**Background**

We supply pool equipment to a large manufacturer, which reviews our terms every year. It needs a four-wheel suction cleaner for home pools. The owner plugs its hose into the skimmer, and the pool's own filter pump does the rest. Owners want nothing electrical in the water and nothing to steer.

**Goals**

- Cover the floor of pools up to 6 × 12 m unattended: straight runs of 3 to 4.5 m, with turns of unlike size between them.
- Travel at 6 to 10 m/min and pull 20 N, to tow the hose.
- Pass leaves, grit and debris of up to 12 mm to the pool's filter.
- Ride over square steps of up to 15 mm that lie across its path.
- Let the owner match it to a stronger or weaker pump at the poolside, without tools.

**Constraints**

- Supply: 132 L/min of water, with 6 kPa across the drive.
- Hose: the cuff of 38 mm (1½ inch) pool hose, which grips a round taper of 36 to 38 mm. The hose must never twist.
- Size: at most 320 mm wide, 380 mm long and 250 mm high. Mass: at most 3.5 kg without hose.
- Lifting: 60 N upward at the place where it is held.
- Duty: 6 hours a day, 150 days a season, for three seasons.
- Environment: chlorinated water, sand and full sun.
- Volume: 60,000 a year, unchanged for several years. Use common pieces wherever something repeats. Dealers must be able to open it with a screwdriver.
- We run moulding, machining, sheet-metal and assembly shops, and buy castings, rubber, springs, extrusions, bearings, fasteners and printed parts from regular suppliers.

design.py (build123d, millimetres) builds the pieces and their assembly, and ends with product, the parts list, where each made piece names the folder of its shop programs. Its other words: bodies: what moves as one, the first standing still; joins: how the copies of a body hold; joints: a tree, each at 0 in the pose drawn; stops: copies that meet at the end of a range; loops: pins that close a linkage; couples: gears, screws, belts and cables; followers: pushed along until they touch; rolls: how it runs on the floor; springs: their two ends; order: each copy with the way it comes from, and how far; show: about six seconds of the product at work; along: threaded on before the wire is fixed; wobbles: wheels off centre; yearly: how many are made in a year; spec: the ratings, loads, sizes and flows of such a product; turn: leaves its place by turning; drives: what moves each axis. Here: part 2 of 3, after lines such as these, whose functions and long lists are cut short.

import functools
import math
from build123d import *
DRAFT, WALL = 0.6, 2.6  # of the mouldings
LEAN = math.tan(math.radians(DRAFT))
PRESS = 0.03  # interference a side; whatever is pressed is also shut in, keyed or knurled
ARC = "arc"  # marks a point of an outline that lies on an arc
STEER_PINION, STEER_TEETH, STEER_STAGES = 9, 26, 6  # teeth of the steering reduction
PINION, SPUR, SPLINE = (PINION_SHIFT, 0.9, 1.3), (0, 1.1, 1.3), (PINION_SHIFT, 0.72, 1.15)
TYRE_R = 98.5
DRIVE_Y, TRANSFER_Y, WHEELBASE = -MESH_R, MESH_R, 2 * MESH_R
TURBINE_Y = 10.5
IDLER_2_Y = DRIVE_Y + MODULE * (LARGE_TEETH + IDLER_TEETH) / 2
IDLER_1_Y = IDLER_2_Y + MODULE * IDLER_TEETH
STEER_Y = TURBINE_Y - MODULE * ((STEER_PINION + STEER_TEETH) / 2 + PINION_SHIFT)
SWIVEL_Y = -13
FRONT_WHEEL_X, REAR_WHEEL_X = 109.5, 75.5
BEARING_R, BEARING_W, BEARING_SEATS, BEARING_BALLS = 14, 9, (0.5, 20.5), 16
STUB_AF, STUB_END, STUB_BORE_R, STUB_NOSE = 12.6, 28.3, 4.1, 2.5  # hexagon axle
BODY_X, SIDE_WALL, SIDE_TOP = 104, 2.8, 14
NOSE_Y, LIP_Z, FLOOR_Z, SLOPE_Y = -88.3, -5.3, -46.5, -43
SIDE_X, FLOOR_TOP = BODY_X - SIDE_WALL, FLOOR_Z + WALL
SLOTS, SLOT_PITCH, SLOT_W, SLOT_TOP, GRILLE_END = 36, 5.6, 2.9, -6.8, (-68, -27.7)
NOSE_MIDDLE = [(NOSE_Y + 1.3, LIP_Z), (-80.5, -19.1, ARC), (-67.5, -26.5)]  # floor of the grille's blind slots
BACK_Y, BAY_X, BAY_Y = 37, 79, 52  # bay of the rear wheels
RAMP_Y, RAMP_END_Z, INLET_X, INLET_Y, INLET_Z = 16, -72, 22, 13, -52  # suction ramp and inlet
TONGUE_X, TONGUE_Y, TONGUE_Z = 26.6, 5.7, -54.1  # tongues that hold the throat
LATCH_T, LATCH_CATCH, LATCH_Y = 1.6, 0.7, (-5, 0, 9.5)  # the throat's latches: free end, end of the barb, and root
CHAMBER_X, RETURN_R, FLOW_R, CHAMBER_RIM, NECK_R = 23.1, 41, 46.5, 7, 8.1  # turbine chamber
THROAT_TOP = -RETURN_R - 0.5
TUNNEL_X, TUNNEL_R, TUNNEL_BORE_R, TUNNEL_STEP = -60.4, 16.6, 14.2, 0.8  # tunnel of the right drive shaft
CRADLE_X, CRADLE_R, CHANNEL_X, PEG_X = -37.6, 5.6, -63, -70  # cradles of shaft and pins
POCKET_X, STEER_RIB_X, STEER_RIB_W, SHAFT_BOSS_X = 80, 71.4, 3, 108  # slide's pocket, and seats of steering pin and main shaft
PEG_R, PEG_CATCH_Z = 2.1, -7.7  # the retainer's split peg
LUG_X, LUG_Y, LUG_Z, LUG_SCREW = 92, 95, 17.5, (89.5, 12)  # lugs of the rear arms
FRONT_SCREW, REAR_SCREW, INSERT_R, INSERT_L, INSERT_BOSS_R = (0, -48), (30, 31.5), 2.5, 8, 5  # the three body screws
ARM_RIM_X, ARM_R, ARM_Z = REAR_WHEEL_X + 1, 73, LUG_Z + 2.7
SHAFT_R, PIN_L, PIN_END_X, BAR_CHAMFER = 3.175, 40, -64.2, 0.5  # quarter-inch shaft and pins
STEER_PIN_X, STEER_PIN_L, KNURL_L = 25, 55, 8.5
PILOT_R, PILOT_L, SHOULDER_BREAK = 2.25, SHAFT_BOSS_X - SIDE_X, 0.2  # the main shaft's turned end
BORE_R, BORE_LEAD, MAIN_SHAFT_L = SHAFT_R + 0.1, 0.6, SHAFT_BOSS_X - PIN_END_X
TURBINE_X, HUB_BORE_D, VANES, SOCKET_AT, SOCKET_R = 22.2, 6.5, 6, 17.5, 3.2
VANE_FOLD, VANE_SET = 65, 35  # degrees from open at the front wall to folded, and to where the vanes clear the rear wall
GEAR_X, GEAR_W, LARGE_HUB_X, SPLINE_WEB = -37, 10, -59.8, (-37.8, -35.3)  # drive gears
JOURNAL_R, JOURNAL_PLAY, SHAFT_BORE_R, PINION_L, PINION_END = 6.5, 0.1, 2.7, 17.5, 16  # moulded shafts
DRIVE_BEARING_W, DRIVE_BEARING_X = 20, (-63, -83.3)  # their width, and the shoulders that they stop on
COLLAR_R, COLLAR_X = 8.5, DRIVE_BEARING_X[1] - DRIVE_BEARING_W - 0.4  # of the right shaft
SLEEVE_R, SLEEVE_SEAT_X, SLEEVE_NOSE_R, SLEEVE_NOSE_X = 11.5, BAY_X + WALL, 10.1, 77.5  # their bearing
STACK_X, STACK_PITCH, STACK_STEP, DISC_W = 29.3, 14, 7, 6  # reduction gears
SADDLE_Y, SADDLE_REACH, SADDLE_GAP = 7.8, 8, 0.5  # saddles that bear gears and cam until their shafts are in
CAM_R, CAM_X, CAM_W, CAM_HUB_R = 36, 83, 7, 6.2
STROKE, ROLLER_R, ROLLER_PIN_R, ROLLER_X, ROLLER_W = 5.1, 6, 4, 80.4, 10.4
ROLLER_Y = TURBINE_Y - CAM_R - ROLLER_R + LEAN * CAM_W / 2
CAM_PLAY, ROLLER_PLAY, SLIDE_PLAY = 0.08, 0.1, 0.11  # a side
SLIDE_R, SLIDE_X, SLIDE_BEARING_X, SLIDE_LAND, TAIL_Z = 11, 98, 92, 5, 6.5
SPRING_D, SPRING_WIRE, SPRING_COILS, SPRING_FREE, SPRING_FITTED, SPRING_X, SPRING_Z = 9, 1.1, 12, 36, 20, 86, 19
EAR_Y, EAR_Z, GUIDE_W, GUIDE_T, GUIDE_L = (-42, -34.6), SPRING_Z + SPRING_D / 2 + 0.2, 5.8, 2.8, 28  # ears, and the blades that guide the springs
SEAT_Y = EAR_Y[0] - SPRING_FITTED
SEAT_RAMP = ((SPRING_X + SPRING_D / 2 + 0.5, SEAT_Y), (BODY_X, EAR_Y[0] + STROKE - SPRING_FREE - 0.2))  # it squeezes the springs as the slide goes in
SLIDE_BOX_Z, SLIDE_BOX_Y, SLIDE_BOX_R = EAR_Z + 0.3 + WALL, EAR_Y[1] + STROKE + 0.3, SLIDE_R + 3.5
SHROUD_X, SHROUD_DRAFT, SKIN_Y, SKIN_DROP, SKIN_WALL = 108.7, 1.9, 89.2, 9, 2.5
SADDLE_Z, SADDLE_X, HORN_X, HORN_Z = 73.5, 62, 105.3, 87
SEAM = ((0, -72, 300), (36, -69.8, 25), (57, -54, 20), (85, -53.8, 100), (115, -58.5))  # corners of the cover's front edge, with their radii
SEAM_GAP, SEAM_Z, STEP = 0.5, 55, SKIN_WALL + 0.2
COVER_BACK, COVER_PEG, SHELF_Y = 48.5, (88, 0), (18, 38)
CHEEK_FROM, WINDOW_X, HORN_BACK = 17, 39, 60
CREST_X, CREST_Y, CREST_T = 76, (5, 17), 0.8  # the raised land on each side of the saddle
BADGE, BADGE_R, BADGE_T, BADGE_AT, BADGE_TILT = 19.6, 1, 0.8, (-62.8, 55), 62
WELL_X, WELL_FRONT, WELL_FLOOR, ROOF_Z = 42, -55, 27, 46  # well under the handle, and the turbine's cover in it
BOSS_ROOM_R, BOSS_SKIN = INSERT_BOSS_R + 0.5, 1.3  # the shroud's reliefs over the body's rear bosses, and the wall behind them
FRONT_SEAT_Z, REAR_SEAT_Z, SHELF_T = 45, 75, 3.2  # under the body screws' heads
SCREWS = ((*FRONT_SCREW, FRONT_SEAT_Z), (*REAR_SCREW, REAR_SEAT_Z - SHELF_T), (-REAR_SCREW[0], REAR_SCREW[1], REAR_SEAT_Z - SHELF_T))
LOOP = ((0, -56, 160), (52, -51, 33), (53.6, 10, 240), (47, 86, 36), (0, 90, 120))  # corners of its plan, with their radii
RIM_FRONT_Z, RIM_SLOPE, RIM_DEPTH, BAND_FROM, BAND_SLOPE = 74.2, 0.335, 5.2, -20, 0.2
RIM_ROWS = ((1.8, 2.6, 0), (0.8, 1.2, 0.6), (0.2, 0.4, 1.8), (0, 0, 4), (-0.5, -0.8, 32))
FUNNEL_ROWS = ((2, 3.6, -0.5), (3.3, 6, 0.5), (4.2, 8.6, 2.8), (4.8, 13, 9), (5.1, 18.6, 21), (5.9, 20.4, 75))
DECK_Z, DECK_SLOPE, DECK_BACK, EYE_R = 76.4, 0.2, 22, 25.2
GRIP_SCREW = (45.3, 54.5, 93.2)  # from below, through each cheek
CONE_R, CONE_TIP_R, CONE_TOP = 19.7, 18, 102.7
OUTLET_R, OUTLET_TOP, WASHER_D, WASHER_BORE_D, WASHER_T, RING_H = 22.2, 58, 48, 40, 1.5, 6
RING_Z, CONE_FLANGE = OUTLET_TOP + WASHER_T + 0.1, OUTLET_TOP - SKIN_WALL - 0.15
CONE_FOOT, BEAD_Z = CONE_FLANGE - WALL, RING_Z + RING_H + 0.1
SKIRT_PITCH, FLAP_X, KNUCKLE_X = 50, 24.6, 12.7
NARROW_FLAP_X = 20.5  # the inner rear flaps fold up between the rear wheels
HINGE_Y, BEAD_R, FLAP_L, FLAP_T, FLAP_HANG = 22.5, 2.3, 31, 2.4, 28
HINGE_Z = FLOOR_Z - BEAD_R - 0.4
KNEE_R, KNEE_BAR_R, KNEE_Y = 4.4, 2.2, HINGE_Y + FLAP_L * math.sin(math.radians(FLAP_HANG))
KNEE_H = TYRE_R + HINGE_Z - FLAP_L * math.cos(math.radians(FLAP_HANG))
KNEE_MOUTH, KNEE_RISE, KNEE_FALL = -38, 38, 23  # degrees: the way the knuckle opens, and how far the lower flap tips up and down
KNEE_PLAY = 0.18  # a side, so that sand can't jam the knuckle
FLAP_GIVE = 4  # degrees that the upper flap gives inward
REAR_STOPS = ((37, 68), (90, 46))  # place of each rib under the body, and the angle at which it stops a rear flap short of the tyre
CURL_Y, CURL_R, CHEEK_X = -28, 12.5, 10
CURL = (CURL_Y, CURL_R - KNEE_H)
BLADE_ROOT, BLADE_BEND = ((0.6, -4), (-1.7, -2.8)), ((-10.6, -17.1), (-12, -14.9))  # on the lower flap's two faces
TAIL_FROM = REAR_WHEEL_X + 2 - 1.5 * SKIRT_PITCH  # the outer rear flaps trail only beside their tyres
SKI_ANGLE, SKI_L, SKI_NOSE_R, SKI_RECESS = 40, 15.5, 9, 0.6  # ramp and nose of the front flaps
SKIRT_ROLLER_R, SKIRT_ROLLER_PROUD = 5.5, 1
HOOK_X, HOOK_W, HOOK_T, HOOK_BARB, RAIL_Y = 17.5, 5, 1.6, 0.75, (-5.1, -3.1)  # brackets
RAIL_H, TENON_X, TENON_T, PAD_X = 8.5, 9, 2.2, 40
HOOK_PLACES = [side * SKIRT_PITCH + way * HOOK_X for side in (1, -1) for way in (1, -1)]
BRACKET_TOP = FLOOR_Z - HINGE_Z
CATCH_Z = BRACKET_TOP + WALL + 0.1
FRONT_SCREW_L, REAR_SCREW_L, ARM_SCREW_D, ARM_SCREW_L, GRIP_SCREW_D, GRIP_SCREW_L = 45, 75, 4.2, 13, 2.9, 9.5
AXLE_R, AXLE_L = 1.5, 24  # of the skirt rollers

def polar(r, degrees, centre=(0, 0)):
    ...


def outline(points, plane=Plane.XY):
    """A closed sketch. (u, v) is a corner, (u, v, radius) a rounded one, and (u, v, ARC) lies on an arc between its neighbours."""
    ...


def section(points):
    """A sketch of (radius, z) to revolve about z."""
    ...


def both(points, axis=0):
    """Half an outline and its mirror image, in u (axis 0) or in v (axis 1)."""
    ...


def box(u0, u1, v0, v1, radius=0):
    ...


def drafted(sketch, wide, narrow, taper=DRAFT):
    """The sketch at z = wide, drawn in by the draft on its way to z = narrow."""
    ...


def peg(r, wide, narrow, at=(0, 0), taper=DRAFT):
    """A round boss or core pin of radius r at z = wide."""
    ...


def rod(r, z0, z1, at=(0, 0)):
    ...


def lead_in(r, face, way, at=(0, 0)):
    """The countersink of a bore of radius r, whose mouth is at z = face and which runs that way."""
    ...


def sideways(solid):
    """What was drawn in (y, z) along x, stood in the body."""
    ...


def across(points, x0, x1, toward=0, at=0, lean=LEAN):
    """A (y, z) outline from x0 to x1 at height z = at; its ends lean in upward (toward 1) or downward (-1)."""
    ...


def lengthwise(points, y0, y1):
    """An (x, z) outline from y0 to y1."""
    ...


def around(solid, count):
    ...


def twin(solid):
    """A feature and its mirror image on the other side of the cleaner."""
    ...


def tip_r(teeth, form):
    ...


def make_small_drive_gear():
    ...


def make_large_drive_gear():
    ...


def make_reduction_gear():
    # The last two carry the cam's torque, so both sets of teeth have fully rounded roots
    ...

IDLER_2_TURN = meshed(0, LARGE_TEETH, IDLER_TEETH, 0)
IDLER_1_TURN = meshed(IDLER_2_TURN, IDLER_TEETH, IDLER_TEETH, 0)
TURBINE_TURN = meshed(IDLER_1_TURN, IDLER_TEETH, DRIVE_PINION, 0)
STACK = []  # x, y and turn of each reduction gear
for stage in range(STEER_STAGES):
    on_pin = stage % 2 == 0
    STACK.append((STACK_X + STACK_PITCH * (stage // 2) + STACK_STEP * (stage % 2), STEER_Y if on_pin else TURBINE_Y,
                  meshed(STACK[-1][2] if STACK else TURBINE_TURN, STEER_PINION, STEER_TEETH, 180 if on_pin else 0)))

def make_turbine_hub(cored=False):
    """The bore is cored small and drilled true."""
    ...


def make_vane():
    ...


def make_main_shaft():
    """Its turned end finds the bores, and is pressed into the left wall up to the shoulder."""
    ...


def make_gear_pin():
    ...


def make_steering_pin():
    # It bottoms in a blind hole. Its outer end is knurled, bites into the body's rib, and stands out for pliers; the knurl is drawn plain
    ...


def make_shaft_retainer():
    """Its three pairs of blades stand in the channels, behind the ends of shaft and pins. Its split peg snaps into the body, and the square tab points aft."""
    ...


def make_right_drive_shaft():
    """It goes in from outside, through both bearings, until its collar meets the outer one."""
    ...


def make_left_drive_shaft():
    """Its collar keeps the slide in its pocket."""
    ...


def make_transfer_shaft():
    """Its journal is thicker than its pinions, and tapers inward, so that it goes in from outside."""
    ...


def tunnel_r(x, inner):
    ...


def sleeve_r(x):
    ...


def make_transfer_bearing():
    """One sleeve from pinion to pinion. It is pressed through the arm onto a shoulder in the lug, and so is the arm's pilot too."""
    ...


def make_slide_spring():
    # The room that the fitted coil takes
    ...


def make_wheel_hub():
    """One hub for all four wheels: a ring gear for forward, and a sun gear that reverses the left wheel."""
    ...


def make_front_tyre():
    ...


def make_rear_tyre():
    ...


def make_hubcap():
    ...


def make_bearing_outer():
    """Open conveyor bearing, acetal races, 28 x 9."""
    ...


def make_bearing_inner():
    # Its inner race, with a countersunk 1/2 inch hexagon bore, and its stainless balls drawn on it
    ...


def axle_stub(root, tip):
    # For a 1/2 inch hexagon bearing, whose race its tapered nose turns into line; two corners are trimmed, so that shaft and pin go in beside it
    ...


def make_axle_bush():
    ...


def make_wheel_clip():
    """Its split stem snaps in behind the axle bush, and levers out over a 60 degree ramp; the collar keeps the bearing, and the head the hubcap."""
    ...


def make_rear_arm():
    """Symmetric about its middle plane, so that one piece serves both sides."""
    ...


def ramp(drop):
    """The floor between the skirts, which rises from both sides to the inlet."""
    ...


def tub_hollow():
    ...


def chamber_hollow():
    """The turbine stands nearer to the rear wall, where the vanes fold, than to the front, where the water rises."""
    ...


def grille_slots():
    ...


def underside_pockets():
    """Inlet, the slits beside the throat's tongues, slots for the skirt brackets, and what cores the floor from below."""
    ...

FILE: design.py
def side_cores(side):
    """What is cored from one side (1 left, -1 right): bearing seats, pin holes, and the hollows under them."""
    out, lug = side * (BODY_X + 2), side * (LUG_X + 0.5)
    cores = [peg(STUB_BORE_R, side * (FRONT_WHEEL_X + STUB_END), side * (BODY_X - 0.4)),
             peg(sleeve_r(abs(lug)), lug, side * SLEEVE_SEAT_X, (TRANSFER_Y, 0)), peg(SLEEVE_NOSE_R + 0.25, lug, side * (BAY_X - 0.5), (TRANSFER_Y, 0))]
    boss, top, seat = SLEEVE_R + 2, LUG_Z - 2.3, (TRANSFER_Y, 0)
    for angle, corners in ((102, [(BAY_Y + 0.15, top)]), (78, [(LUG_SCREW[0] - 4.6, top), (LUG_SCREW[0] - 4.6, LUG_SCREW[1] - 4.6), (LUG_Y - WALL, LUG_SCREW[1] - 4.6)])):
        tip = polar(boss, angle, seat)
        pocket = both([(*polar(boss, 180 * (angle > 90), seat), ARC), tip, (tip[0], top), *corners], 1)
        cores.append(drafted(outline([*pocket[1:], pocket[0]]), lug, side * (BAY_X + WALL)))
    cores += [peg(0.4 * ARM_SCREW_D + 0.05, lug, side * (BAY_X + 1.2), (LUG_SCREW[0], way * LUG_SCREW[1])) for way in (1, -1)]
    if side < 0:
        cores += [peg(tunnel_r(out, inner), out, shoulder, (DRIVE_Y, 0)) for inner, shoulder in zip((True, False), DRIVE_BEARING_X)]
        cores += [peg(JOURNAL_R + 1.2, out, TUNNEL_X + 0.4, (DRIVE_Y, 0)),
                  drafted(outline([(-54.6, -11), (-54.6, -32.4, 1), (-65.8, -25.4, 1), (-65.8, -16.8, 1), (-60, -14.6), (-56.2, -11)]), out, TUNNEL_X - WALL)]
        for y in (TURBINE_Y, IDLER_1_Y, IDLER_2_Y):
            cores.append(peg(BORE_R - 0.05 + LEAN * (CRADLE_X - out), out, CRADLE_X + 1, (y, 0)))
        cores += [rod(BORE_R - 0.07, CRADLE_X, PIN_END_X + PIN_L + 0.2, (y, 0)) for y in (IDLER_1_Y, IDLER_2_Y)]
        under_cradle = sideways(drafted(box(-INLET_Y - 0.8, INLET_Y + 0.8, RAMP_END_Z - 5, -7.2, 2), out, CRADLE_X + 1)) & ramp(0)
        return [*map(sideways, cores), under_cradle.solid()]
    room, slack, chamber = 0.3 + LEAN * (out - SLIDE_X), LEAN * (out - SPRING_X), SPRING_Z - SPRING_D / 2 - 0.5
    pocket = both([(DRIVE_Y - SLIDE_R - room, 0), (*polar(SLIDE_R + room, 135, (DRIVE_Y, 0)), ARC), (DRIVE_Y, SLIDE_R + room), (SEAT_Y - slack, SLIDE_R + room), (SEAT_Y - slack, EAR_Z + room),
                   (SLIDE_BOX_Y + slack, EAR_Z + room), (SLIDE_BOX_Y + slack, TAIL_Z + room), (ROLLER_Y + STROKE + ROLLER_R + 0.8, TAIL_Z + room, 3)], 1)
    swing = outline(both([(DRIVE_Y - 7.3, 0), (*polar(7.3, 135, (DRIVE_Y, 0)), ARC), (DRIVE_Y, 7.3), (DRIVE_Y + STROKE, 7.3), (*polar(7.3, 45, (DRIVE_Y + STROKE, 0)), ARC), (DRIVE_Y + STROKE + 7.3, 0)], 1))
    cores += [drafted(outline(pocket), out, POCKET_X), drafted(swing, POCKET_X + 1, POCKET_X - 4),
              drafted(outline([(-66.4, -23.2), (-64.4, -23.2), (SEAT_Y - 1, -SLIDE_BOX_Z), (SLIDE_BOX_Y, -SLIDE_BOX_Z), (SLIDE_BOX_Y, FLOOR_TOP), (SLOPE_Y + 0.9, FLOOR_TOP), (-66.4, -25.7)]), out, POCKET_X)]
    # Each spring's seat has a ramp, and a slot for the blade
    (x0, y0), (x1, y1) = SEAT_RAMP
    for way in (1, -1):
        wedge = drafted(box(y1 - 0.2, SEAT_Y + 1, *sorted((way * chamber, way * (EAR_Z + room)))), out, x0)
        cores += [wedge.split(Plane((y0, 0, x0), z_dir=(x1 - x0, 0, y0 - y1))),
                  drafted(box(EAR_Y[0] - GUIDE_L - 0.8, SEAT_Y + 1, way * SPRING_Z - GUIDE_T / 2 - room, way * SPRING_Z + GUIDE_T / 2 + room), out, SPRING_X - GUIDE_W / 2 - 0.4)]
    # Holes of the main shaft's end and of the steering pin, which is blind
    mouth = STEER_RIB_X + STEER_RIB_W
    cores += [rod(PILOT_R - PRESS, SIDE_X - 1, SHAFT_BOSS_X + 1, (TURBINE_Y, 0)), rod(SHAFT_R - PRESS, STEER_PIN_X, mouth + 1, (STEER_Y, 0)),
              lead_in(SHAFT_R - PRESS, mouth + 0.1, -1, (STEER_Y, 0)) + rod(SHAFT_R - PRESS + BORE_LEAD, mouth + 0.1, out, (STEER_Y, 0))]
    return [*map(sideways, cores)]


def half_round(y, r):
    return [(y + r, 0), (y, r, ARC), (y - r, 0)]


def saddles():
    """The reduction gears and the cam's hub lie on these until pin and shaft lift them clear."""
    disc, hub = tip_r(STEER_TEETH, SPUR) + SADDLE_GAP, CAM_HUB_R + SADDLE_GAP
    seats = [(x + DISC_W / 2, x + DISC_W - 1, y, disc, SADDLE_REACH) for x, y, _ in STACK] + [(SIDE_X - 2.6, SIDE_X + 1, TURBINE_Y, hub, TURBINE_Y - SADDLE_Y)]
    with BuildPart() as ribs:
        for x0, x1, y, r, reach in seats:
            y0, y1 = sorted((math.copysign(SADDLE_Y, y), y + math.copysign(reach, y)))
            add(across([(y0 - 0.6, RAMP_END_Z), (y0, -r / 2), (y1, -r / 2), (y1 + 0.6, RAMP_END_Z)], x0, x1, 1, -r) - sideways(rod(r, x0 - 1, x1 + 1, (y, 0))))
        add(tub_hollow(), mode=Mode.INTERSECT)
        # They leave room for the skirts' hooks
        for side in (1, -1):
            add([drafted(box(x - HOOK_W / 2 - 1.5, x + HOOK_W / 2 + 1.5, *sorted((side * (RAMP_Y - 0.2), side * HINGE_Y))), 0, FLOOR_TOP - 1) for x in HOOK_PLACES], mode=Mode.SUBTRACT)
    return ribs.solids()


def flap_stop(x, hang):
    """A rib under the floor, on which a rear upper flap ends its swing."""
    face = polar(FLAP_T / 2, hang, (HINGE_Y, HINGE_Z))
    near, far = (polar(reach, hang - 90, face) for reach in (8, 13))
    return across([(near[0] - 0.2, FLOOR_Z + 1), near, far, (far[0] + 0.3, FLOOR_Z + 1)], x - 1.1, x + 1.1, -1, FLOOR_Z)


def make_lower_body():
    outer = CHAMBER_X + WALL
    with BuildPart() as keel:
        add(drafted(box(-SIDE_X - 0.5, SIDE_X + 0.5, -RAMP_Y, RAMP_Y), FLOOR_Z + 1, RAMP_END_Z - 5))
        add(ramp(2.4), mode=Mode.INTERSECT)
    with BuildPart() as body:
        # Tub, with the side plates of the suction space and a recess for the rear wheels
        add(across([(NOSE_Y + 2.9, 0), (NOSE_Y + 2.8, LIP_Z), (NOSE_Y, LIP_Z), (-81.5, -20, ARC), GRILLE_END, (SLOPE_Y, FLOOR_Z), (BAY_Y - 0.5, FLOOR_Z), (BAY_Y, 0)], -BODY_X, BODY_X, -1))
        add(drafted(box(-BAY_X - 0.5, BAY_X + 0.5, BACK_Y - 0.5, 70), FLOOR_Z - 1, 0), mode=Mode.SUBTRACT)
        add([keel.part, *twin(across([(-73, -23), (-72.4, -50), (0, -88, ARC), (BAY_Y - 0.8, -71.6), (BAY_Y - 0.5, FLOOR_Z), (SLOPE_Y, FLOOR_Z + 1)], SIDE_X - 0.9, BODY_X, -1))])
        add(tub_hollow(), mode=Mode.SUBTRACT)
        # Grille; under tunnel and slide box its slots are blind
        add(across([(DRIVE_Y - TUNNEL_R, 0), (DRIVE_Y - TUNNEL_R - 0.1, LIP_Z), *NOSE_MIDDLE, (DRIVE_Y + TUNNEL_R + 0.4, -38.3), (DRIVE_Y + TUNNEL_R, 0)], -SIDE_X - 0.5, TUNNEL_X, 1))
        add(across([(DRIVE_Y - SLIDE_BOX_R, 0), (DRIVE_Y - SLIDE_BOX_R - 0.1, LIP_Z), *NOSE_MIDDLE, (SLOPE_Y + 0.5, FLOOR_Z + 1.3), (SLIDE_BOX_Y + WALL + 0.5, FLOOR_Z + 1.3), (SLIDE_BOX_Y + WALL, 0)],
                   POCKET_X - 2.8, SIDE_X + 0.5, 1))
        add(grille_slots(), mode=Mode.SUBTRACT)
        add([sideways(rod(TUNNEL_R - 0.1, -SIDE_X - 1, TUNNEL_X - 1, (DRIVE_Y, 0))), sideways(rod(SLIDE_BOX_R - 0.1, POCKET_X - 2, SIDE_X + 1, (DRIVE_Y, 0)))])
        # Above the axle: tunnel of the right shaft, box of the steering slide, side walls
        add(across(half_round(DRIVE_Y, TUNNEL_R), -BODY_X, TUNNEL_X, 1))
        add(across(half_round(DRIVE_Y, SLIDE_BOX_R), POCKET_X - 2.8, BODY_X, 1))
        add(drafted(outline([(POCKET_X - 2.8, SEAT_Y - 3), *((x, y - 3) for x, y in SEAT_RAMP), (BODY_X, SLIDE_BOX_Y + WALL), (POCKET_X - 2.8, SLIDE_BOX_Y + WALL)]), 0, SLIDE_BOX_Z))
        add(twin(across([(DRIVE_Y, 0), (DRIVE_Y, SIDE_TOP), (BAY_Y - 1, SIDE_TOP), (BAY_Y - 1, 0)], SIDE_X, BODY_X, 1)))
        # Lugs of the rear arms, and axle stubs
        for way in (1, -1):
            add(twin(across([(BAY_Y - WALL, 0), (BAY_Y - WALL + 0.2, way * LUG_Z), (LUG_Y - 0.2, way * LUG_Z, 4), (LUG_Y, 0)], BAY_X, LUG_X, way)))
        add(twin(across([(BAY_Y - WALL, 0), (BAY_Y - WALL + 0.2, SIDE_TOP), (BAY_Y - 0.2, SIDE_TOP), (BAY_Y, 0)], LUG_X - 1, BODY_X, 1)))
        shoulder = FRONT_WHEEL_X + BEARING_SEATS[0] - 0.2
        add(twin(sideways(axle_stub(BODY_X - 1, FRONT_WHEEL_X + STUB_END))))
        for way, height in ((1, 8.6), (-1, -6.9)):
            add(twin(across([(-6.5, 0), (-6.2, way * 5), (-3.5, height), (3.5, height), (6.2, way * 5), (6.5, 0)], BODY_X - 1, shoulder, way)))
        add(sideways(rod(CRADLE_R, BODY_X - 1, SHAFT_BOSS_X, (TURBINE_Y, 0))))
        # Turbine chamber
        add(across([(SLOPE_Y - 2.3, 0), (SLOPE_Y - 2.8, -43), (SLOPE_Y, FLOOR_Z + 1), (-14, FLOOR_Z + 1), (-14, INLET_Z), (14, INLET_Z), (14, FLOOR_Z + 1), (BACK_Y - 1.5, FLOOR_Z + 1), (BACK_Y - 1.5, 0)], -outer, outer, 1))
        add(across([(BACK_Y - 1.5, 0), (TURBINE_Y + RETURN_R + WALL, 0), (*polar(RETURN_R + WALL, -30, (TURBINE_Y, 0)), ARC), polar(RETURN_R + WALL, -55, (TURBINE_Y, 0))], -outer, outer, -1))
        add([drafted(box(-outer, outer, TURBINE_Y - FLOW_R - WALL, 0), 0, CHAMBER_RIM), drafted(box(-outer, -CHAMBER_X + 0.4, SLOPE_Y - 2.3, IDLER_2_Y + 2), 0, CHAMBER_RIM - 1)])
        add([chamber_hollow(), sideways(rod(NECK_R + 0.5, -outer - 0.6, outer + 0.6, (TURBINE_Y, 0)))], mode=Mode.SUBTRACT)
        # Cradles of main shaft and idler pins
        low = FLOOR_Z + 1
        for front, back in ((IDLER_1_Y, TURBINE_Y), (IDLER_2_Y, IDLER_2_Y)):
            y0, y1 = front - CRADLE_R, back + CRADLE_R
            add(across([(y0, 0), (y0 + LEAN * low, FLOOR_TOP - 0.5), (y1 - LEAN * low, FLOOR_TOP - 0.5), (y1, 0)], -SIDE_X - 1, CRADLE_X, 1))
        add(drafted(box(-SIDE_X + 0.6, CRADLE_X + 2, -4.6, 4.6), 0, -3.3), mode=Mode.SUBTRACT)
        add([across(half_round(y, CRADLE_R), CHANNEL_X, CRADLE_X, 1) for y in (TURBINE_Y, IDLER_1_Y, IDLER_2_Y)])
        add(rod(PEG_R + 0.1, PEG_CATCH_Z - 1, 0, (PEG_X, 0)), mode=Mode.SUBTRACT)
        # Cross wall, boss and braced rib of the steering pin, the wall that keeps the roller on, and the gears' saddles
        add(across([(-54.5, -2), (-54.9, -36), (-51.6, -38.5), (-52, -2)], -10, POCKET_X - 1, 1))
        for x0, x1, r, brace in ((CHAMBER_X + 1, STACK_X - 0.5, 4.8, 0.6), (STEER_RIB_X, STEER_RIB_X + STEER_RIB_W, 5.8, 24)):
            add(across(half_round(STEER_Y, r), x0, x1, 1))
            add(across([(STEER_Y - r - brace, RAMP_END_Z), (STEER_Y - r, 0), (STEER_Y + r, 0), (STEER_Y + r + 0.7, RAMP_END_Z)], x0, x1, 1) & tub_hollow())
        add(across([(SLIDE_BOX_Y, FLOOR_TOP - 1), (SLIDE_BOX_Y, 9.5), (-17.8, 9.5, 3), (-17.2, FLOOR_TOP - 1)], POCKET_X - 2.8, POCKET_X + 0.6, 1))
        add(saddles())
        # Rib behind the left axle stub; the cradles back the right one
        add(across([(-2.35, RAMP_END_Z - 0.1), (-1.45, SIDE_TOP - 1), (1.45, SIDE_TOP - 1), (2.35, RAMP_END_Z - 0.1)], CAM_X + CAM_W + 1.6, SIDE_X + 0.5, 1))
        # Screw bosses, cored below their inserts
        for x, y, _ in SCREWS:
            add([peg(INSERT_BOSS_R + 0.7, FLOOR_Z, 0, (x, y)) & tub_hollow(), peg(INSERT_BOSS_R + 0.1, 0, CHAMBER_RIM, (x, y))])
            add(peg(INSERT_R + 0.03, CHAMBER_RIM, -17 if y > 0 else -39.4, (x, y)), mode=Mode.SUBTRACT)
        add([flap_stop(side * x, hang) for x, hang in REAR_STOPS for side in (1, -1)])
        add(underside_pockets(), mode=Mode.SUBTRACT)
        for side in (1, -1):
            add(side_cores(side), mode=Mode.SUBTRACT)
    return body.part


def make_throat():
    """The medium throat. At each end a spring latch snaps over the body's tongue; pinching their two tabs frees it."""
    x, y, foot, seat = INLET_X - 0.2, INLET_Y - 0.2, TONGUE_Z + 0.05, INLET_Z - 0.05
    edge, (free, barb, root) = TONGUE_X - 0.3, LATCH_Y
    back, tip = edge - LATCH_T, TONGUE_X + LATCH_CATCH
    slit = outline([(back, root), (back - 1.4, root), (back - 1.4, free - 1), (edge + 1, free - 1), (edge + 1, free), (back, free)], Plane.XY.offset(foot))
    tab = across([(y, foot), (free, foot), (free + 0.2, foot - 7), (barb + 2, foot - 7), (y - 0.1, foot - 2)], back, edge, -1, foot)
    with BuildPart() as throat:
        with BuildSketch(Plane.XY.offset(foot)):
            Rectangle(2 * edge, 2 * y)
        extrude(amount=seat - foot)
        add(around(Solid.extrude(slit.face(), (0, 0, seat - foot)), 2), mode=Mode.SUBTRACT)
        add([*around(tab, 2), *around(lengthwise([(edge, foot), (tip, foot), (tip, foot + 0.3), (edge, seat)], free, barb), 2)])
        add(drafted(box(-x, x, -y, y, 4), INLET_Z - 0.5, THROAT_TOP, 12))
        add(drafted(box(1.6 - x, x - 1.6, 1.6 - y, y - 1.6, 4), TONGUE_Z, THROAT_TOP + 0.1, 12), mode=Mode.SUBTRACT)
    return throat.part


# Shroud and top cover

def crown(x):
    """The shroud's height: a saddle that rises to a horn at each wheel."""
    return SADDLE_Z + (HORN_Z - SADDLE_Z) * (max(abs(x) - SADDLE_X, 0) / (HORN_X - SADDLE_X)) ** 2


def skin_z(x, y, depth):
    return (crown(x) + SKIN_DROP - depth) * math.sqrt(1 - (y / (SKIN_Y - depth)) ** 2) - SKIN_DROP


def skin(depth):
    """The shroud's form, depth under its surface."""
    rows = [Plane.YZ.offset(x).shift_origin((x, 0, -SKIN_DROP)) for x in range(-114, 115, 12)]
    hoops = []
    for row in rows:
        points = [(y, skin_z(row.origin.X, y, depth) + SKIN_DROP) for y in (-(SKIN_Y - depth) * math.cos(math.pi * k / 16) for k in range(17))]
        arch = Edge.make_spline(points, [(0, 1), (0, -1)], parameters=[16.5 * k for k in range(17)], scale=False)
        hoops.append(Wire([arch, Edge.make_line(points[-1], points[0])]).moved(row.location))
    return Solid.make_loft(hoops)


def between_sides(depth):
    x, lean = SHROUD_X - depth, math.tan(math.radians(SHROUD_DRAFT))
    return lengthwise(both([(x + lean * 15, LIP_Z - 15), (x - lean * 130, LIP_Z + 130)]), -130, 130)


def seam(grow):
    """The top cover's outline, from the middle of its front round to its back."""
    return outline(both([*((x, y - grow, *r) for x, y, *r in SEAM), (SEAM[-1][0], COVER_BACK + grow),
                         (SADDLE_X + grow / 2, COVER_BACK + grow, 6), (WINDOW_X + 13 + grow / 2, HORN_BACK + grow, 4)]))


def well(grow):
    x, front = WELL_X + grow, WELL_FRONT - grow
    return outline(both([(x - 16, front, 6), (x, front + 18, 6), (x, BACK_Y - SKIN_WALL + 0.3 + grow)]))


def roof(grow):
    """The turbine cover's section."""
    back, front = TURBINE_Y + RETURN_R + grow, TURBINE_Y - FLOW_R - grow
    return [(back, -1), (back - 0.02, 0), (TURBINE_Y + 30.3 + 0.7 * grow, 30 + 0.7 * grow, ARC), (TURBINE_Y + 2, ROOF_Z + grow), (front + 0.5, ROOF_Z + grow), (front, -1)]


@functools.cache
def shroud_outside():
    outer = CHAMBER_X + SKIN_WALL
    with BuildPart() as recess:
        add(drafted(seam(SEAM_GAP / 2 + LEAN * (100 - SEAM_Z)), 100, 20))
        add(skin(STEP), mode=Mode.SUBTRACT)
    with BuildPart() as form:
        add(skin(0))
        add(recess.part, mode=Mode.SUBTRACT)
        add(across([(-SKIN_Y + 1.5, LIP_Z - 1), (-SKIN_Y - 0.7, LIP_Z - 1), (-SKIN_Y - 0.6, LIP_Z + 1.8), (-SKIN_Y + 1.5, LIP_Z + 3.6)], -112, 112))
        add(between_sides(0), mode=Mode.INTERSECT)
        add(drafted(box(-BAY_X, BAY_X, BACK_Y - 0.7, 120, 5), 90, -SKIN_DROP - 1), mode=Mode.SUBTRACT)
        add(drafted(well(0) & box(-60, 60, -70, BACK_Y - SKIN_WALL - 0.7), 75, WELL_FLOOR), mode=Mode.SUBTRACT)
        add(across(roof(SKIN_WALL), -outer - 0.3, outer + 0.3, 1))
        add(peg(OUTLET_R + SKIN_WALL, ROOF_Z, OUTLET_TOP, (0, SWIVEL_Y)))
        add(twin(peg(BOSS_ROOM_R + BOSS_SKIN, -1, CHAMBER_RIM + BOSS_SKIN, REAR_SCREW)))
        for x, y, top in SCREWS:
            add(peg(4.3 + LEAN * (top - WELL_FLOOR), WELL_FLOOR - 1, top, (x, y)))
            add(peg(2.3 + LEAN * (top - WELL_FLOOR), top, WELL_FLOOR, (x, y)), mode=Mode.SUBTRACT)
    return form.part


@functools.cache
def shroud_inside():
    outer, under_well, sill, notch = CHAMBER_X + SKIN_WALL, WELL_FLOOR - SKIN_WALL, 0.2, COLLAR_R + 0.8
    with BuildPart() as ledge:
        add(drafted(seam(SKIN_WALL + 1), 100, 20))
        add(skin(STEP + SKIN_WALL), mode=Mode.SUBTRACT)
    with BuildPart() as room:
        add(skin(SKIN_WALL))
        add(ledge.part, mode=Mode.SUBTRACT)
        add(drafted(box(-BAY_X - SKIN_WALL, BAY_X + SKIN_WALL, BACK_Y - 0.7 - SKIN_WALL, 120, 7), 90, sill), mode=Mode.SUBTRACT)
        add(drafted(well(SKIN_WALL), 75, under_well), mode=Mode.SUBTRACT)
        add(drafted(box(-outer - 0.3, outer + 0.3, TURBINE_Y - FLOW_R - SKIN_WALL - 0.2, BACK_Y), under_well + 1, sill), mode=Mode.SUBTRACT)
        add([peg(4.6, under_well + 1, CHAMBER_RIM, (x, y)) for x, y, _ in SCREWS], mode=Mode.SUBTRACT)
        # It is cut away over the body's walls, bosses and lugs
        add(Solid.make_box(240, 90, 20 + sill, Plane((-120, 30, -20))))
        add(twin(drafted(box(outer + 8, 120, BACK_Y + 1.5, 120), -20, ARM_Z + 0.6)))
        add(between_sides(SKIN_WALL), mode=Mode.INTERSECT)
        add([peg(BOSS_ROOM_R, -1, CHAMBER_RIM, (x, y)) for x, y, _ in SCREWS[1:]])
        add(drafted(box(-outer - 2, outer + 2, SLOPE_Y, 0.4), -1, CHAMBER_RIM + 0.1))
        # Turbine cover and outlet
        add(across(roof(0), -CHAMBER_X, CHAMBER_X, 1, CHAMBER_RIM))
        add(sideways(rod(NECK_R + 0.5, -outer - 1, outer + 1, (TURBINE_Y, 0))))
        add([peg(OUTLET_R, ROOF_Z - 2, OUTLET_TOP - SKIN_WALL, (0, SWIVEL_Y)), rod(CONE_R + 0.25, ROOF_Z, OUTLET_TOP + 0.1, (0, SWIVEL_Y))])
        add([peg(2.3 + LEAN * (WELL_FLOOR - CHAMBER_RIM), CHAMBER_RIM, WELL_FLOOR, (x, y)) for x, y, _ in SCREWS])
        # Vents in the well, holes for the cover's pegs, and the arch and shaft notches in each side
        for vent in (box(12, 24, -49, -45, 1.9), box(31.5, 35.5, -22, -6, 1.9), box(31.5, 35.5, 2, 18, 1.9)):
            add(twin(drafted(vent, under_well - 1, WELL_FLOOR + 0.1)))
        add(twin(peg(2.6, 65, 80, COVER_PEG)))
        add(twin(across([(-54, -20), (-53, 20), (0, 58, ARC), (53, 20), (54, -20)], SIDE_X, 125)))
        for y0, y1 in ((DRIVE_Y, DRIVE_Y + STROKE + 12), (TRANSFER_Y - 0.1, TRANSFER_Y + 0.1)):
            add(twin(across([(y0 - notch - 0.3, -20), (y0 - notch, notch, COLLAR_R), (y1 + notch, notch, COLLAR_R), (y1 + notch + 0.3, -20)], SIDE_X, 125)))
        add(Solid.make_box(250, 250, 30, Plane((-125, -125, LIP_Z + 0.2 - 30))))
    return room.part


def make_shroud():
    with BuildPart() as shroud:
        add(shroud_outside())
        add(shroud_inside(), mode=Mode.SUBTRACT)
    return shroud.part


def loop(side, rear, stretch=1.0):
    """The handle's plan, drawn in by side at the nose and flanks and by rear at the grip."""
    moves = ((0, side, 0), (side, side, side), (side, 0, 0), (side + rear / 6, -rear, rear / 2.5), (0, -rear, 0))
    return outline(both([(x - inward, (y + aft) * stretch, r - less) for (x, y, r), (inward, aft, less) in zip(LOOP, moves)]))


def rim_z(y):
    return RIM_FRONT_Z + RIM_SLOPE * (y - LOOP[0][1])


def band_z(y):
    """The handle's lower edge, on which the cover's collar ends."""
    return rim_z(y) - RIM_DEPTH - (RIM_SLOPE - BAND_SLOPE) * max(y - BAND_FROM, 0)


def band_side(z, lift=0, half=68):
    return across([(-90, z), *((y, band_z(y) + lift) for y in (-90, BAND_FROM, 120)), (120, z)], -half, half)


def under_band(lift=0):
    return band_side(20, lift)


def over_band(lift=0):
    return band_side(140, lift)


def cover_surface(depth):
    """The saddle, and the flare from it up to the collar: short and nearly straight at the nose, steep at the cheeks."""
    collar = loop(0.5 + depth, 2 + depth).wire()
    half = []
    for k in range(31):
        top = Vector(min(collar.intersect(Edge.make_line((0, 0), polar(100, 4.9 * k - 90))), key=lambda point: -Vector(point).length))
        way, start = top.normalized(), top.length
        end = ((way.X / 124) ** 6 + (way.Y / 81) ** 6) ** (-1 / 6)
        nose = math.sin(math.pi / 2 * min(max((-18 - top.Y + depth) / 35, 0), 1)) ** 2
        lean, length = 0.16 + 1.3 * nose, 23 - 6 * nose
        height = band_z(top.Y) + 1.5 - skin_z(top.X, top.Y, depth)
        column = []
        for j in range(19):
            out = (end - start) * (0.15 * j / 18 + 0.85 * (j / 18) ** 2)
            run = min(out / length, 1)
            share = 2 * run / (lean + math.sqrt(lean ** 2 + 4 * (1 - lean) * run))
            x, y, _ = top + way * out
            column.append((x, y, skin_z(x, y, depth) + height * (1 - share) ** 2))
        half.append(column)
    return Face.make_surface_from_array_of_points([*([(-x, y, z) for x, y, z in column] for column in half[:0:-1]), *half], tol=0.04, min_deg=3)


def under_cover(depth, blank):
    """What of the blank lies under that surface."""
    return min(blank.split(cover_surface(depth), Keep.ALL), key=lambda solid: solid.bounding_box().min.Z - solid.volume)


def badge_plane():
    return Plane((0, *BADGE_AT), (1, 0, 0), (0, -math.sin(math.radians(BADGE_TILT)), math.cos(math.radians(BADGE_TILT))))


def badge_recess():
    # It is open upward, so that it draws
    half, plane = BADGE / 2 + 0.3, badge_plane()
    foot, head, out = (tuple(plane.from_local_coords(point))[1:] for point in ((0, -half, -BADGE_T), (0, half, -BADGE_T), (0, -half, 5)))
    return across([foot, head, (head[0] + 0.3, head[1] + 8), (out[0], head[1] + 8), out], -half, half, -1, foot[1])


def window(grow, foot):
    """The opening between the cover's cheeks."""
    with BuildPart() as opening:
        add(hoop(FUNNEL_ROWS[2:], grow))
        add(drafted(box(-WINDOW_X - grow, WINDOW_X + grow, SHELF_Y[1] + 2, 90), 110, 40))
        add(drafted(box(-70, 70, CHEEK_FROM - 2 + grow, 100), 115, foot), mode=Mode.INTERSECT)
    return opening.part


@functools.cache
def cover_outside():
    with BuildPart() as blank:
        add(drafted(seam(LEAN * (SEAM_Z - 30) - SEAM_GAP / 2), 30, 110))
        add(between_sides(0), mode=Mode.INTERSECT)
        add(over_band(), mode=Mode.SUBTRACT)
    with BuildPart() as crests:
        add(twin(drafted(box(CREST_X, SHROUD_X, *CREST_Y), SADDLE_Z - 5, HORN_Z + 5, 2)))
        add(skin(-CREST_T), mode=Mode.INTERSECT)
        add(between_sides(0.6), mode=Mode.INTERSECT)
    with BuildPart() as form:
        add([under_cover(0, blank.solid()), crests.part])
        add([badge_recess(), window(0, 30) - drafted(box(-70, 70, *SHELF_Y), 20, REAR_SEAT_Z)], mode=Mode.SUBTRACT)
    return form.part


@functools.cache
def cover_inside():
    shelf, (x, y, seat) = REAR_SEAT_Z - SHELF_T, GRIP_SCREW
    with BuildPart() as blank:
        add(drafted(seam(2), 28, 110) & between_sides(-2))
        add(over_band(0.6), mode=Mode.SUBTRACT)
    # Each cheek is a hollow horn, shut at its top and back
    with BuildPart() as horns:
        add(drafted(box(-62, 62, CHEEK_FROM + 3, 90), 115, shelf))
        add(under_band(-SKIN_WALL), mode=Mode.SUBTRACT)
        add(drafted(box(-80, 80, 40, 90), 115, shelf - 0.5) - drafted(seam(-SKIN_WALL), 60, 120))
    with BuildPart() as room:
        add(under_cover(SKIN_WALL, blank.solid()))
        add([window(SKIN_WALL - 0.3, shelf), horns.part, *twin(peg(2.4, 80, 69, COVER_PEG))], mode=Mode.SUBTRACT)
        add(twin(peg(3.2, shelf - 6, seat, (x, y))))
        add(across([(COVER_BACK + 2, 45), (COVER_BACK + 2, 55), (HORN_BACK + 1, 67), (HORN_BACK + 1, 45)], -60, 60))  # room for the rear tyres
        add([*twin(rod(1.6, seat, seat + 5, (x, y))), *twin(rod(2.3, shelf - 1, REAR_SEAT_Z, REAR_SCREW))])
    return room.part

def make_top_cover():
    with BuildPart() as cover:
        add(cover_outside())
        add(cover_inside(), mode=Mode.SUBTRACT)
    return cover.part


def make_badge():
    with BuildPart() as badge:
        extrude(box(-BADGE / 2, BADGE / 2, -BADGE / 2, BADGE / 2, BADGE_R), BADGE_T)
    return badge.part


# Handle


def hoop(rows, grow=0):
    """A loft through loops that lie parallel to the rim."""
    slant = math.hypot(1, RIM_SLOPE)
    rings = [loop(side - grow, rear - grow, slant).wire().moved(Plane((0, 0, rim_z(0) - drop), (1, 0, 0), (0, -RIM_SLOPE, 1)).location) for side, rear, drop in rows]
    return Solid.make_loft(rings, ruled=True)


def over_deck(drop):
    return across([*((y, DECK_Z + DECK_SLOPE * (y - SWIVEL_Y) - drop) for y in (-90, 120)), (120, 140), (-90, 140)], -70, 70)


def handle_tub(grow, drop, play=0.4, back=DECK_BACK):
    """The deck hangs in the front of the loop; behind that it lies between the cover's cheeks."""
    with BuildPart() as tub:
        add(hoop(FUNNEL_ROWS[2:], grow) & drafted(box(-70, 70, -70, CHEEK_FROM - 0.3), 105, 55))
        add(hoop(FUNNEL_ROWS[2:], -play) & drafted(box(-70, 70, -30, back), 105, 55))
        add(over_deck(drop), mode=Mode.INTERSECT)
    return tub.part


def grip_hollow():
    with BuildPart() as groove:
        add([drafted(box(-70, 70, y0, y1), 60, 130) for y0, y1 in ((38, GRIP_SCREW[1] - 3), (GRIP_SCREW[1] + 3, 120))])
        add(hoop([(0.2, 0.4, 3.4), RIM_ROWS[-1]], -2), mode=Mode.INTERSECT)
        add(hoop(FUNNEL_ROWS[2:], 2.2), mode=Mode.SUBTRACT)
    return groove.part


def grip_pilots():
    x, y, seat = GRIP_SCREW
    return twin(peg(0.4 * GRIP_SCREW_D, seat, seat + GRIP_SCREW_L + 1, (x, y)))


def make_handle():
    eye = (0, SWIVEL_Y)
    with BuildPart() as funnel:
        add(hoop(FUNNEL_ROWS))
        add(over_deck(0), mode=Mode.INTERSECT)
    with BuildPart() as handle:
        add(hoop(RIM_ROWS))
        add([under_band(), grip_hollow()], mode=Mode.SUBTRACT)
        add(handle_tub(1.6, SKIN_WALL) & under_band(1))
        add(funnel.part, mode=Mode.SUBTRACT)
        # Apron that stands on the cover's shelf, eye round the hose cone, and pilot holes for the screws
        add(drafted(box(-44, 44, DECK_BACK - 2.7, DECK_BACK - 0.5), DECK_Z + 5, REAR_SEAT_Z))
        add([peg(EYE_R + 2.1, DECK_Z + 6, OUTLET_TOP + 1, eye) - over_deck(1), peg(EYE_R + 2.4, DECK_Z - 8, DECK_Z + 9, eye, 3) & over_deck(1.2) - over_deck(-1.4)])
        add([peg(EYE_R, DECK_Z + 9, OUTLET_TOP, eye), *grip_pilots()], mode=Mode.SUBTRACT)
    return handle.part


# Hose swivel


def cone_r(z):
    return CONE_TIP_R + (CONE_R - CONE_TIP_R) * (CONE_TOP - z) / (CONE_TOP - OUTLET_TOP + SKIN_WALL)


def make_swivel_cone():
    """It takes the cuff of 1.5 inch pool hose; its flange bears under the outlet's lip, and the ring snaps under its bead."""
    wall, bead_r = 2.3, cone_r(BEAD_Z) + 0.55
    with BuildPart() as cone:
        revolve(section([(CONE_R - wall + 0.8, CONE_FOOT), (OUTLET_R - 0.4, CONE_FOOT), (OUTLET_R - 0.45, CONE_FLANGE), (cone_r(CONE_FLANGE), CONE_FLANGE),
                         (cone_r(BEAD_Z), BEAD_Z), (bead_r, BEAD_Z), (bead_r, BEAD_Z + 0.5), (cone_r(BEAD_Z + 3), BEAD_Z + 3),
                         (CONE_TIP_R, CONE_TOP, 1.2), (CONE_TIP_R - wall, CONE_TOP, 0.6), (CONE_R - wall, CONE_FLANGE)]), Axis.Z)
    return cone.part


def make_swivel_washer():
    with BuildPart() as washer:
        with BuildSketch(Plane.XY.offset(OUTLET_TOP)):
            Circle(WASHER_D / 2)
            Circle(WASHER_BORE_D / 2, mode=Mode.SUBTRACT)
        extrude(amount=WASHER_T)
    return washer.part


def make_swivel_ring():
    top = RING_Z + RING_H
    with BuildPart() as ring:
        revolve(section([(cone_r(RING_Z), RING_Z), (OUTLET_R + 1.2, RING_Z), (OUTLET_R + 1, top, 2), (cone_r(top), top)]), Axis.Z)
    return ring.part


# Skirts, each drawn about its hinge, as for the front row


def bracket_slots():
    """The slot of the beads, and the slits and reliefs that let the hooks spring."""
    top, radius, back, face = BRACKET_TOP, BEAD_R + 0.2, -RAIL_Y[0], -RAIL_Y[1]
    bead = across([(-radius - 0.05, top), (-radius, 0), (0, -radius, ARC), (radius, 0), (radius + 0.05, top)], -SKIRT_PITCH - 1, SKIRT_PITCH + 1)
    left, right = HOOK_X - HOOK_W / 2, HOOK_X + HOOK_W / 2
    slit = outline([(left - 1.2, face - 0.3), (left, face - 0.3), (left, face + HOOK_T), (right, face + HOOK_T), (right, face - 0.3), (right + 1.2, face - 0.3), (right + 1.2, back + 0.5), (left - 1.2, back + 0.5)])
    return [bead, *twin(drafted(slit, top, top - 6))]


def make_skirt_bracket():
    """Three knuckles take the beads of two flaps; the floor closes their slots. Two hooks snap into the floor.

    A tenon in the floor and three pads against the keel take the flaps' push, and keep the barbs over their ledges.
    """
    top, end, keel = BRACKET_TOP, SKIRT_PITCH - 0.2, HINGE_Y - RAMP_Y - 0.1
    back, face, gap = -RAIL_Y[0], -RAIL_Y[1], KNUCKLE_X + 0.3
    hook = [(face + HOOK_T, top), (face + HOOK_T - 0.05, CATCH_Z + 2.6), (face + 0.5, CATCH_Z + 2.6), (face - HOOK_BARB, CATCH_Z + 0.4), (face - HOOK_BARB, CATCH_Z), (face, CATCH_Z), (face, top)]
    tenon = [(-back, top), (0.02 - back, top + 1.6), (0.6 - back, top + WALL - 0.2), (TENON_T - 0.6 - back, top + WALL - 0.2), (TENON_T - 0.02 - back, top + 1.6), (TENON_T - back, top)]
    with BuildPart() as bracket:
        add(drafted(box(-end, end, face, back), top, -RAIL_H))
        for x0, x1 in ((-end, -SKIRT_PITCH / 2 - gap), (gap - SKIRT_PITCH / 2, SKIRT_PITCH / 2 - gap), (SKIRT_PITCH / 2 + gap, end)):
            add(across([(back, top), (back - 0.05, -1), (0, -5.6, ARC), (0.05 - back, -1), (-back, top)], x0, x1, -1, top))
        add([drafted(box(x - 1.5, x + 1.5, back - 1, keel), top, 1 - RAIL_H) for x in (-PAD_X, 0, PAD_X)])
        add([*twin(across(hook, HOOK_X - HOOK_W / 2, HOOK_X + HOOK_W / 2, 1, top)), across(tenon, -TENON_X, TENON_X, 1, top)])
        add(bracket_slots(), mode=Mode.SUBTRACT)
    return bracket.part


def make_upper_flap():
    """It lies along -y: a bead in the bracket, and a bar between two legs for the lower flap."""
    leg, shoulder, crotch, half = KNUCKLE_X + 0.3, -6.6, KNEE_R + 0.4 - FLAP_L, FLAP_T / 2
    down = 180 + FLAP_HANG - FLAP_GIVE
    rail = [polar(drop, down, polar(-RAIL_Y[1] + 0.1, down + 90)) for drop in (3, RAIL_H)]
    with BuildPart() as flap:
        extrude(outline(both([(KNUCKLE_X, 0), (KNUCKLE_X, shoulder), (FLAP_X, shoulder), (FLAP_X, -FLAP_L), (leg, -FLAP_L), (leg, crotch)])), half, both=True)
        add([sideways(rod(BEAD_R, -KNUCKLE_X - 5, KNUCKLE_X + 5)), sideways(rod(KNEE_BAR_R, -FLAP_X, FLAP_X, (-FLAP_L, 0)))])
        # A stiffening rib, and a lug on each leg
        add(across([(crotch + 5.7, half), (crotch + 3.9, half + 1.1), (crotch + 3.1, half)], -FLAP_X, FLAP_X))
        add(twin(across([(crotch + 3.9, half), (crotch + 3.9, half + 1.1), (-FLAP_L, KNEE_BAR_R + 0.1), (-FLAP_L, half)], leg, leg + 2.2)))
        # Two gussets on its back stop it on the bracket's rail
        add(twin(across([(-0.5, -half), *rail, (-12, -half)], KNUCKLE_X - 2.2, KNUCKLE_X, -1, -half)))
    return flap.part


SKI_NOSE = polar(SKI_L, 180 - SKI_ANGLE, polar(CURL_R - SKI_NOSE_R, -90 - SKI_ANGLE, CURL))
SKIRT_ROLLER_AT = polar(SKI_NOSE_R + SKIRT_ROLLER_PROUD - SKIRT_ROLLER_R, 180, SKI_NOSE)


def curl(degrees, depth):
    """The lower flap's sole, depth under its face: from the floor on round so many degrees."""
    r = CURL_R - depth
    return [polar(r, -90, CURL), (*polar(r, -90 - degrees / 2, CURL), ARC), polar(r, -90 - degrees, CURL)]


def ski_nose(depth):
    r = SKI_NOSE_R - depth
    return [polar(r, -90 - SKI_ANGLE, SKI_NOSE), (*polar(r, 170, SKI_NOSE), ARC), polar(r, 95, SKI_NOSE)]


def flap_blade(degrees, ski=False):
    """The lower flap's section: down from its hinge to the sole, and from a ski's sole up its ramp and round its nose."""
    face, back = ([root, (*bend, ARC), *curl(degrees, depth), *(ski_nose(depth) if ski else [])] for root, bend, depth in zip(BLADE_ROOT, BLADE_BEND, (0, WALL)))
    return outline([*face, *reversed(back)])


def flap_knuckle():
    """It snaps over the upper flap's bar. Against that flap its ridge ends the rise, and its long jaw the fall, so that it can't fold under the inlet."""
    bore, ridge = KNEE_BAR_R + KNEE_PLAY, 104 - FLAP_HANG + KNEE_RISE
    jaw, heel = math.degrees(math.asin((KNEE_BAR_R - 0.4) / bore)), polar(KNEE_R, KNEE_MOUTH + 90)
    tip = polar(6, KNEE_MOUTH, heel)
    return outline([polar(bore, KNEE_MOUTH + jaw), (*polar(bore, KNEE_MOUTH + 180), ARC), polar(bore, KNEE_MOUTH - jaw), polar(KNEE_R, KNEE_MOUTH - 36), (*polar(KNEE_R, 220), ARC),
                    polar(KNEE_R, ridge + 42), polar(KNEE_R + 1.5, ridge), polar(KNEE_R, ridge), (*polar(KNEE_R, 90), ARC), heel, tip, polar(1.6, KNEE_MOUTH - 90, tip)])


def make_lower_flap(blades, edges=(FLAP_X, -FLAP_X), parting=0):
    """A blade and a half of the knuckle on each side of the parting."""
    with BuildPart() as flap:
        for blade, edge in zip(blades, edges):
            add([drafted(blade, parting, edge), drafted(flap_knuckle(), parting, math.copysign(KNUCKLE_X, edge))])
    return flap.part


def flap_window():
    """What is cut from the middle of the ski: the roller's pocket, with its back wall and lip, and a shallow recess in the ramp."""
    (y, z), r, front, top = SKIRT_ROLLER_AT, SKIRT_ROLLER_R + 0.7, SKI_NOSE[0] - SKI_NOSE_R - 1, SKI_NOSE[1] + SKI_NOSE_R + 1
    sole = polar(CURL_R - SKI_RECESS, -90 - SKI_ANGLE, CURL)
    lip, heel = (y, sole[1] + (sole[0] - y) * math.tan(math.radians(SKI_ANGLE))), polar(-6, 180 - SKI_ANGLE, sole)
    points = [(front, top), (y + r + 3, top - 0.2), (y + r + 3, z + 5), (y + r, z + 4.9), (y + r, z), (*polar(r, -45, (y, z)), ARC), (y, z - r), lip, heel, (front, heel[1] - 0.3)]
    flare = [(front, CHEEK_X + LEAN * (y - front)), (0, CHEEK_X + LEAN * y)]
    return (Solid.extrude(outline(points, Plane.XY.offset(-FLAP_X)).face(), (0, 0, 2 * FLAP_X)) & lengthwise(both(flare, 1), -KNEE_H - 5, KNEE_H)).solid()


def make_front_flap():
    """A ski: its ramp lifts the skirt over square steps of up to 18 mm, and the roller, which stands proud of its nose, meets walls first."""
    (y, z), r = SKIRT_ROLLER_AT, SKIRT_ROLLER_R + 2.9
    housing = outline([*ski_nose(WALL / 2), (y + r, z + 5.5), (y + r, z), (*polar(r, -35, (y, z)), ARC), polar(r, -74, (y, z))])
    with BuildPart() as flap:
        add(make_lower_flap([flap_blade(SKI_ANGLE, True)] * 2))
        add([drafted(housing, 0, side * (CHEEK_X + 2.3)) for side in (1, -1)])
        add([flap_window(), rod(AXLE_R - PRESS, -CHEEK_X - 3, CHEEK_X + 3, SKIRT_ROLLER_AT)], mode=Mode.SUBTRACT)
    return flap.part


def make_outer_rear_flap():
    """The right one. In the rear tyre's track it ends as an apron, so that it lifts 21 mm, more than the front flaps, and stays clear of the fins."""
    blade = flap_blade(100)
    return make_lower_flap([blade, blade & box(BLADE_BEND[0][0], KNEE_R, -KNEE_H, 0)], parting=TAIL_FROM)


def make_left_outer_flap():
    with BuildPart() as flap:
        add(make_outer_rear_flap().mirror(Plane.XY))
    return flap.part


def flap_slot(reach=1):
    """The inner rear flap's slot, from reach under the floor."""
    flare = 0.014 * reach
    slot = [(CURL_Y - 7.6 - flare, -KNEE_H - reach), (CURL_Y - 4.8 + flare, -KNEE_H - reach), (CURL_Y - 4.8 - 0.14, 10 - KNEE_H), (CURL_Y - 7.6 + 0.14, 10 - KNEE_H)]
    return across(slot, -15, 15, 1, -KNEE_H).moved(Plane.YZ.location.inverse())


def make_right_inner_flap():
    with BuildPart() as flap:
        add(make_lower_flap([flap_blade(70)] * 2, (NARROW_FLAP_X, -FLAP_X)))
        add(flap_slot(), mode=Mode.SUBTRACT)
    return flap.part


def make_left_inner_flap():
    with BuildPart() as flap:
        add(make_right_inner_flap().mirror(Plane.XY))
    return flap.part


def make_skirt_roller():
    half = CHEEK_X - 0.4
    with BuildPart() as roller:
        add([peg(SKIRT_ROLLER_R, 0, side * half) for side in (1, -1)])
        add([peg(AXLE_R + 0.22, side * half, 0) for side in (1, -1)], mode=Mode.SUBTRACT)
    return roller.part


# Standard parts

def pan_screw(diameter, length, head_r, head):
    # The M4 screws are locked by a nylon patch on the thread
    with BuildPart() as screw:
        revolve(section([(0, -length), (diameter / 2 - 0.45, -length), (diameter / 2, 0.45 - length), (diameter / 2, 0), (head_r, 0), (head_r, 0.42 * head), (0.65 * head_r, 0.87 * head, ARC), (0, head)]), Axis.Z)
        with BuildSketch(Plane.XY.offset(0.3 * head)):
            Rectangle(diameter, 0.22 * diameter)
            Rectangle(0.22 * diameter, diameter)
        extrude(amount=head, mode=Mode.SUBTRACT)
    return screw.part


def make_insert():
    # It is drawn at the size of its 5 mm hole, without the knurl that melts into the boss
    with BuildPart() as insert:
        revolve(section([(2, 0), (INSERT_R, 0), (INSERT_R, -INSERT_L), (2, -INSERT_L)]), Axis.Z)
    return insert.part


def make_roller_axle():
    # Its grooves stand 0.2 over the diameter at one end, and bite into the flap's cheek; it is drawn plain
    with BuildPart() as axle:
        add(rod(AXLE_R, 0, AXLE_L))
        chamfer(axle.edges().filter_by(GeomType.CIRCLE), 0.3)
    return axle.part


def on_axis(x, y, turn=0, flip=False):
    """A piece whose own z lies along x (or -x, flipped) at the axles' height."""
    return Pos(x, y, TYRE_R) * Plane.YZ.location * Rot(0, 0, turn) * Rot(180 * flip, 0, 0)


def skirt_place(x, rear, y, z):
    return Rot(0, 0, 180 * rear) * Pos(-x if rear else x, -y, z)


AXLE = Pos(0, 0, TYRE_R)
# Right front, left front, right rear, left rear
WHEEL_PLACES = [on_axis(side * x, y, flip=side * way < 0) for x, y, way in ((FRONT_WHEEL_X, 0, 1), (REAR_WHEEL_X, WHEELBASE, -1)) for side in (-1, 1)]
VANE_PLACES = [on_axis(0, TURBINE_Y, TURBINE_TURN + 360 * k / VANES) * Pos(SOCKET_AT, 0, 0) * Rot(0, 0, VANE_SET) for k in range(VANES)]
GEAR_PLACES = [(x, y + CAM_PLAY * (k == STEER_STAGES), turn) for k, (x, y, turn) in enumerate(STACK, 1)]
FLAP_XS = [SKIRT_PITCH * (k - 1.5) for k in range(4)]
FLAPS = [(x, rear) for rear in (False, True) for x in FLAP_XS]
KNEES = [skirt_place(x, rear, KNEE_Y, KNEE_H) * Plane.YZ.location for x, rear in FLAPS]

if __name__ == "__main__":
    hub, cap, clip, bush, outer_ring, inner_ring = make_wheel_hub(), make_hubcap(), make_wheel_clip(), make_axle_bush(), make_bearing_outer(), make_bearing_inner()
    front_tyre, rear_tyre, arm, vane, pin = make_front_tyre(), make_rear_tyre(), make_rear_arm(), make_vane(), make_gear_pin()
    idler, reduction_gear, transfer_shaft, transfer_bearing, spring = make_small_drive_gear(), make_reduction_gear(), make_transfer_shaft(), make_transfer_bearing(), make_slide_spring()
    bracket, upper_flap, front_flap = make_skirt_bracket(), make_upper_flap(), make_front_flap()
    skirt_roller, roller_axle, insert = make_skirt_roller(), make_roller_axle(), make_insert()
    rear_screw, arm_screw, grip_screw = pan_screw(4, REAR_SCREW_L, 4, 3.1), pan_screw(ARM_SCREW_D, ARM_SCREW_L, 4, 3.5), pan_screw(GRIP_SCREW_D, GRIP_SCREW_L, 2.75, 2.4)
    assembly = Compound(children=[
        AXLE * make_lower_body(),  # Lower body-1
        AXLE * make_shroud(),  # Shroud-1
        AXLE * make_top_cover(),  # Top cover-1
        AXLE * make_handle(),  # Handle-1
        AXLE * badge_plane().location * Pos(0, 0, -BADGE_T) * make_badge(),  # Badge-1
        AXLE * make_throat(),  # Throat-1
        AXLE * Pos(0, SWIVEL_Y, 0) * make_swivel_cone(),  # Swivel cone-1
        AXLE * Pos(0, SWIVEL_Y, 0) * make_swivel_washer(),  # Swivel washer-1
        AXLE * Pos(0, SWIVEL_Y, 0) * make_swivel_ring(),  # Swivel ring-1
        *[AXLE * Pos(x, y, CHAMBER_RIM) * insert for x, y, _ in SCREWS],  # Insert
        AXLE * Pos(*FRONT_SCREW, FRONT_SEAT_Z) * pan_screw(4, FRONT_SCREW_L, 4, 3.1),  # Shroud screw-1
        *[AXLE * Pos(x, y, REAR_SEAT_Z) * rear_screw for x, y, _ in SCREWS[1:]],  # Handle screw
        *[AXLE * Pos(side * GRIP_SCREW[0], *GRIP_SCREW[1:]) * Rot(180, 0, 0) * grip_screw for side in (1, -1)],  # Grip screw
        on_axis(0, TURBINE_Y, TURBINE_TURN) * make_turbine_hub(),  # Turbine hub-1
        *[place * vane for place in VANE_PLACES],  # Vane
        on_axis(PIN_END_X, TURBINE_Y) * make_main_shaft(),  # Main shaft-1
        *[on_axis(PIN_END_X, y) * pin for y in (IDLER_1_Y, IDLER_2_Y)],  # Gear pin
        on_axis(STEER_PIN_X, STEER_Y) * make_steering_pin(),  # Steering pin-1
        AXLE * make_shaft_retainer(),  # Shaft retainer-1
        *[on_axis(GEAR_X, y, turn) * idler for y, turn in ((IDLER_1_Y, IDLER_1_TURN), (IDLER_2_Y, IDLER_2_TURN))],  # Small drive gear
        on_axis(0, DRIVE_Y) * make_large_drive_gear(),  # Large drive gear-1
        on_axis(0, DRIVE_Y) * make_right_drive_shaft(),  # Right drive shaft-1
        on_axis(0, DRIVE_Y) * make_left_drive_shaft(),  # Left drive shaft-1
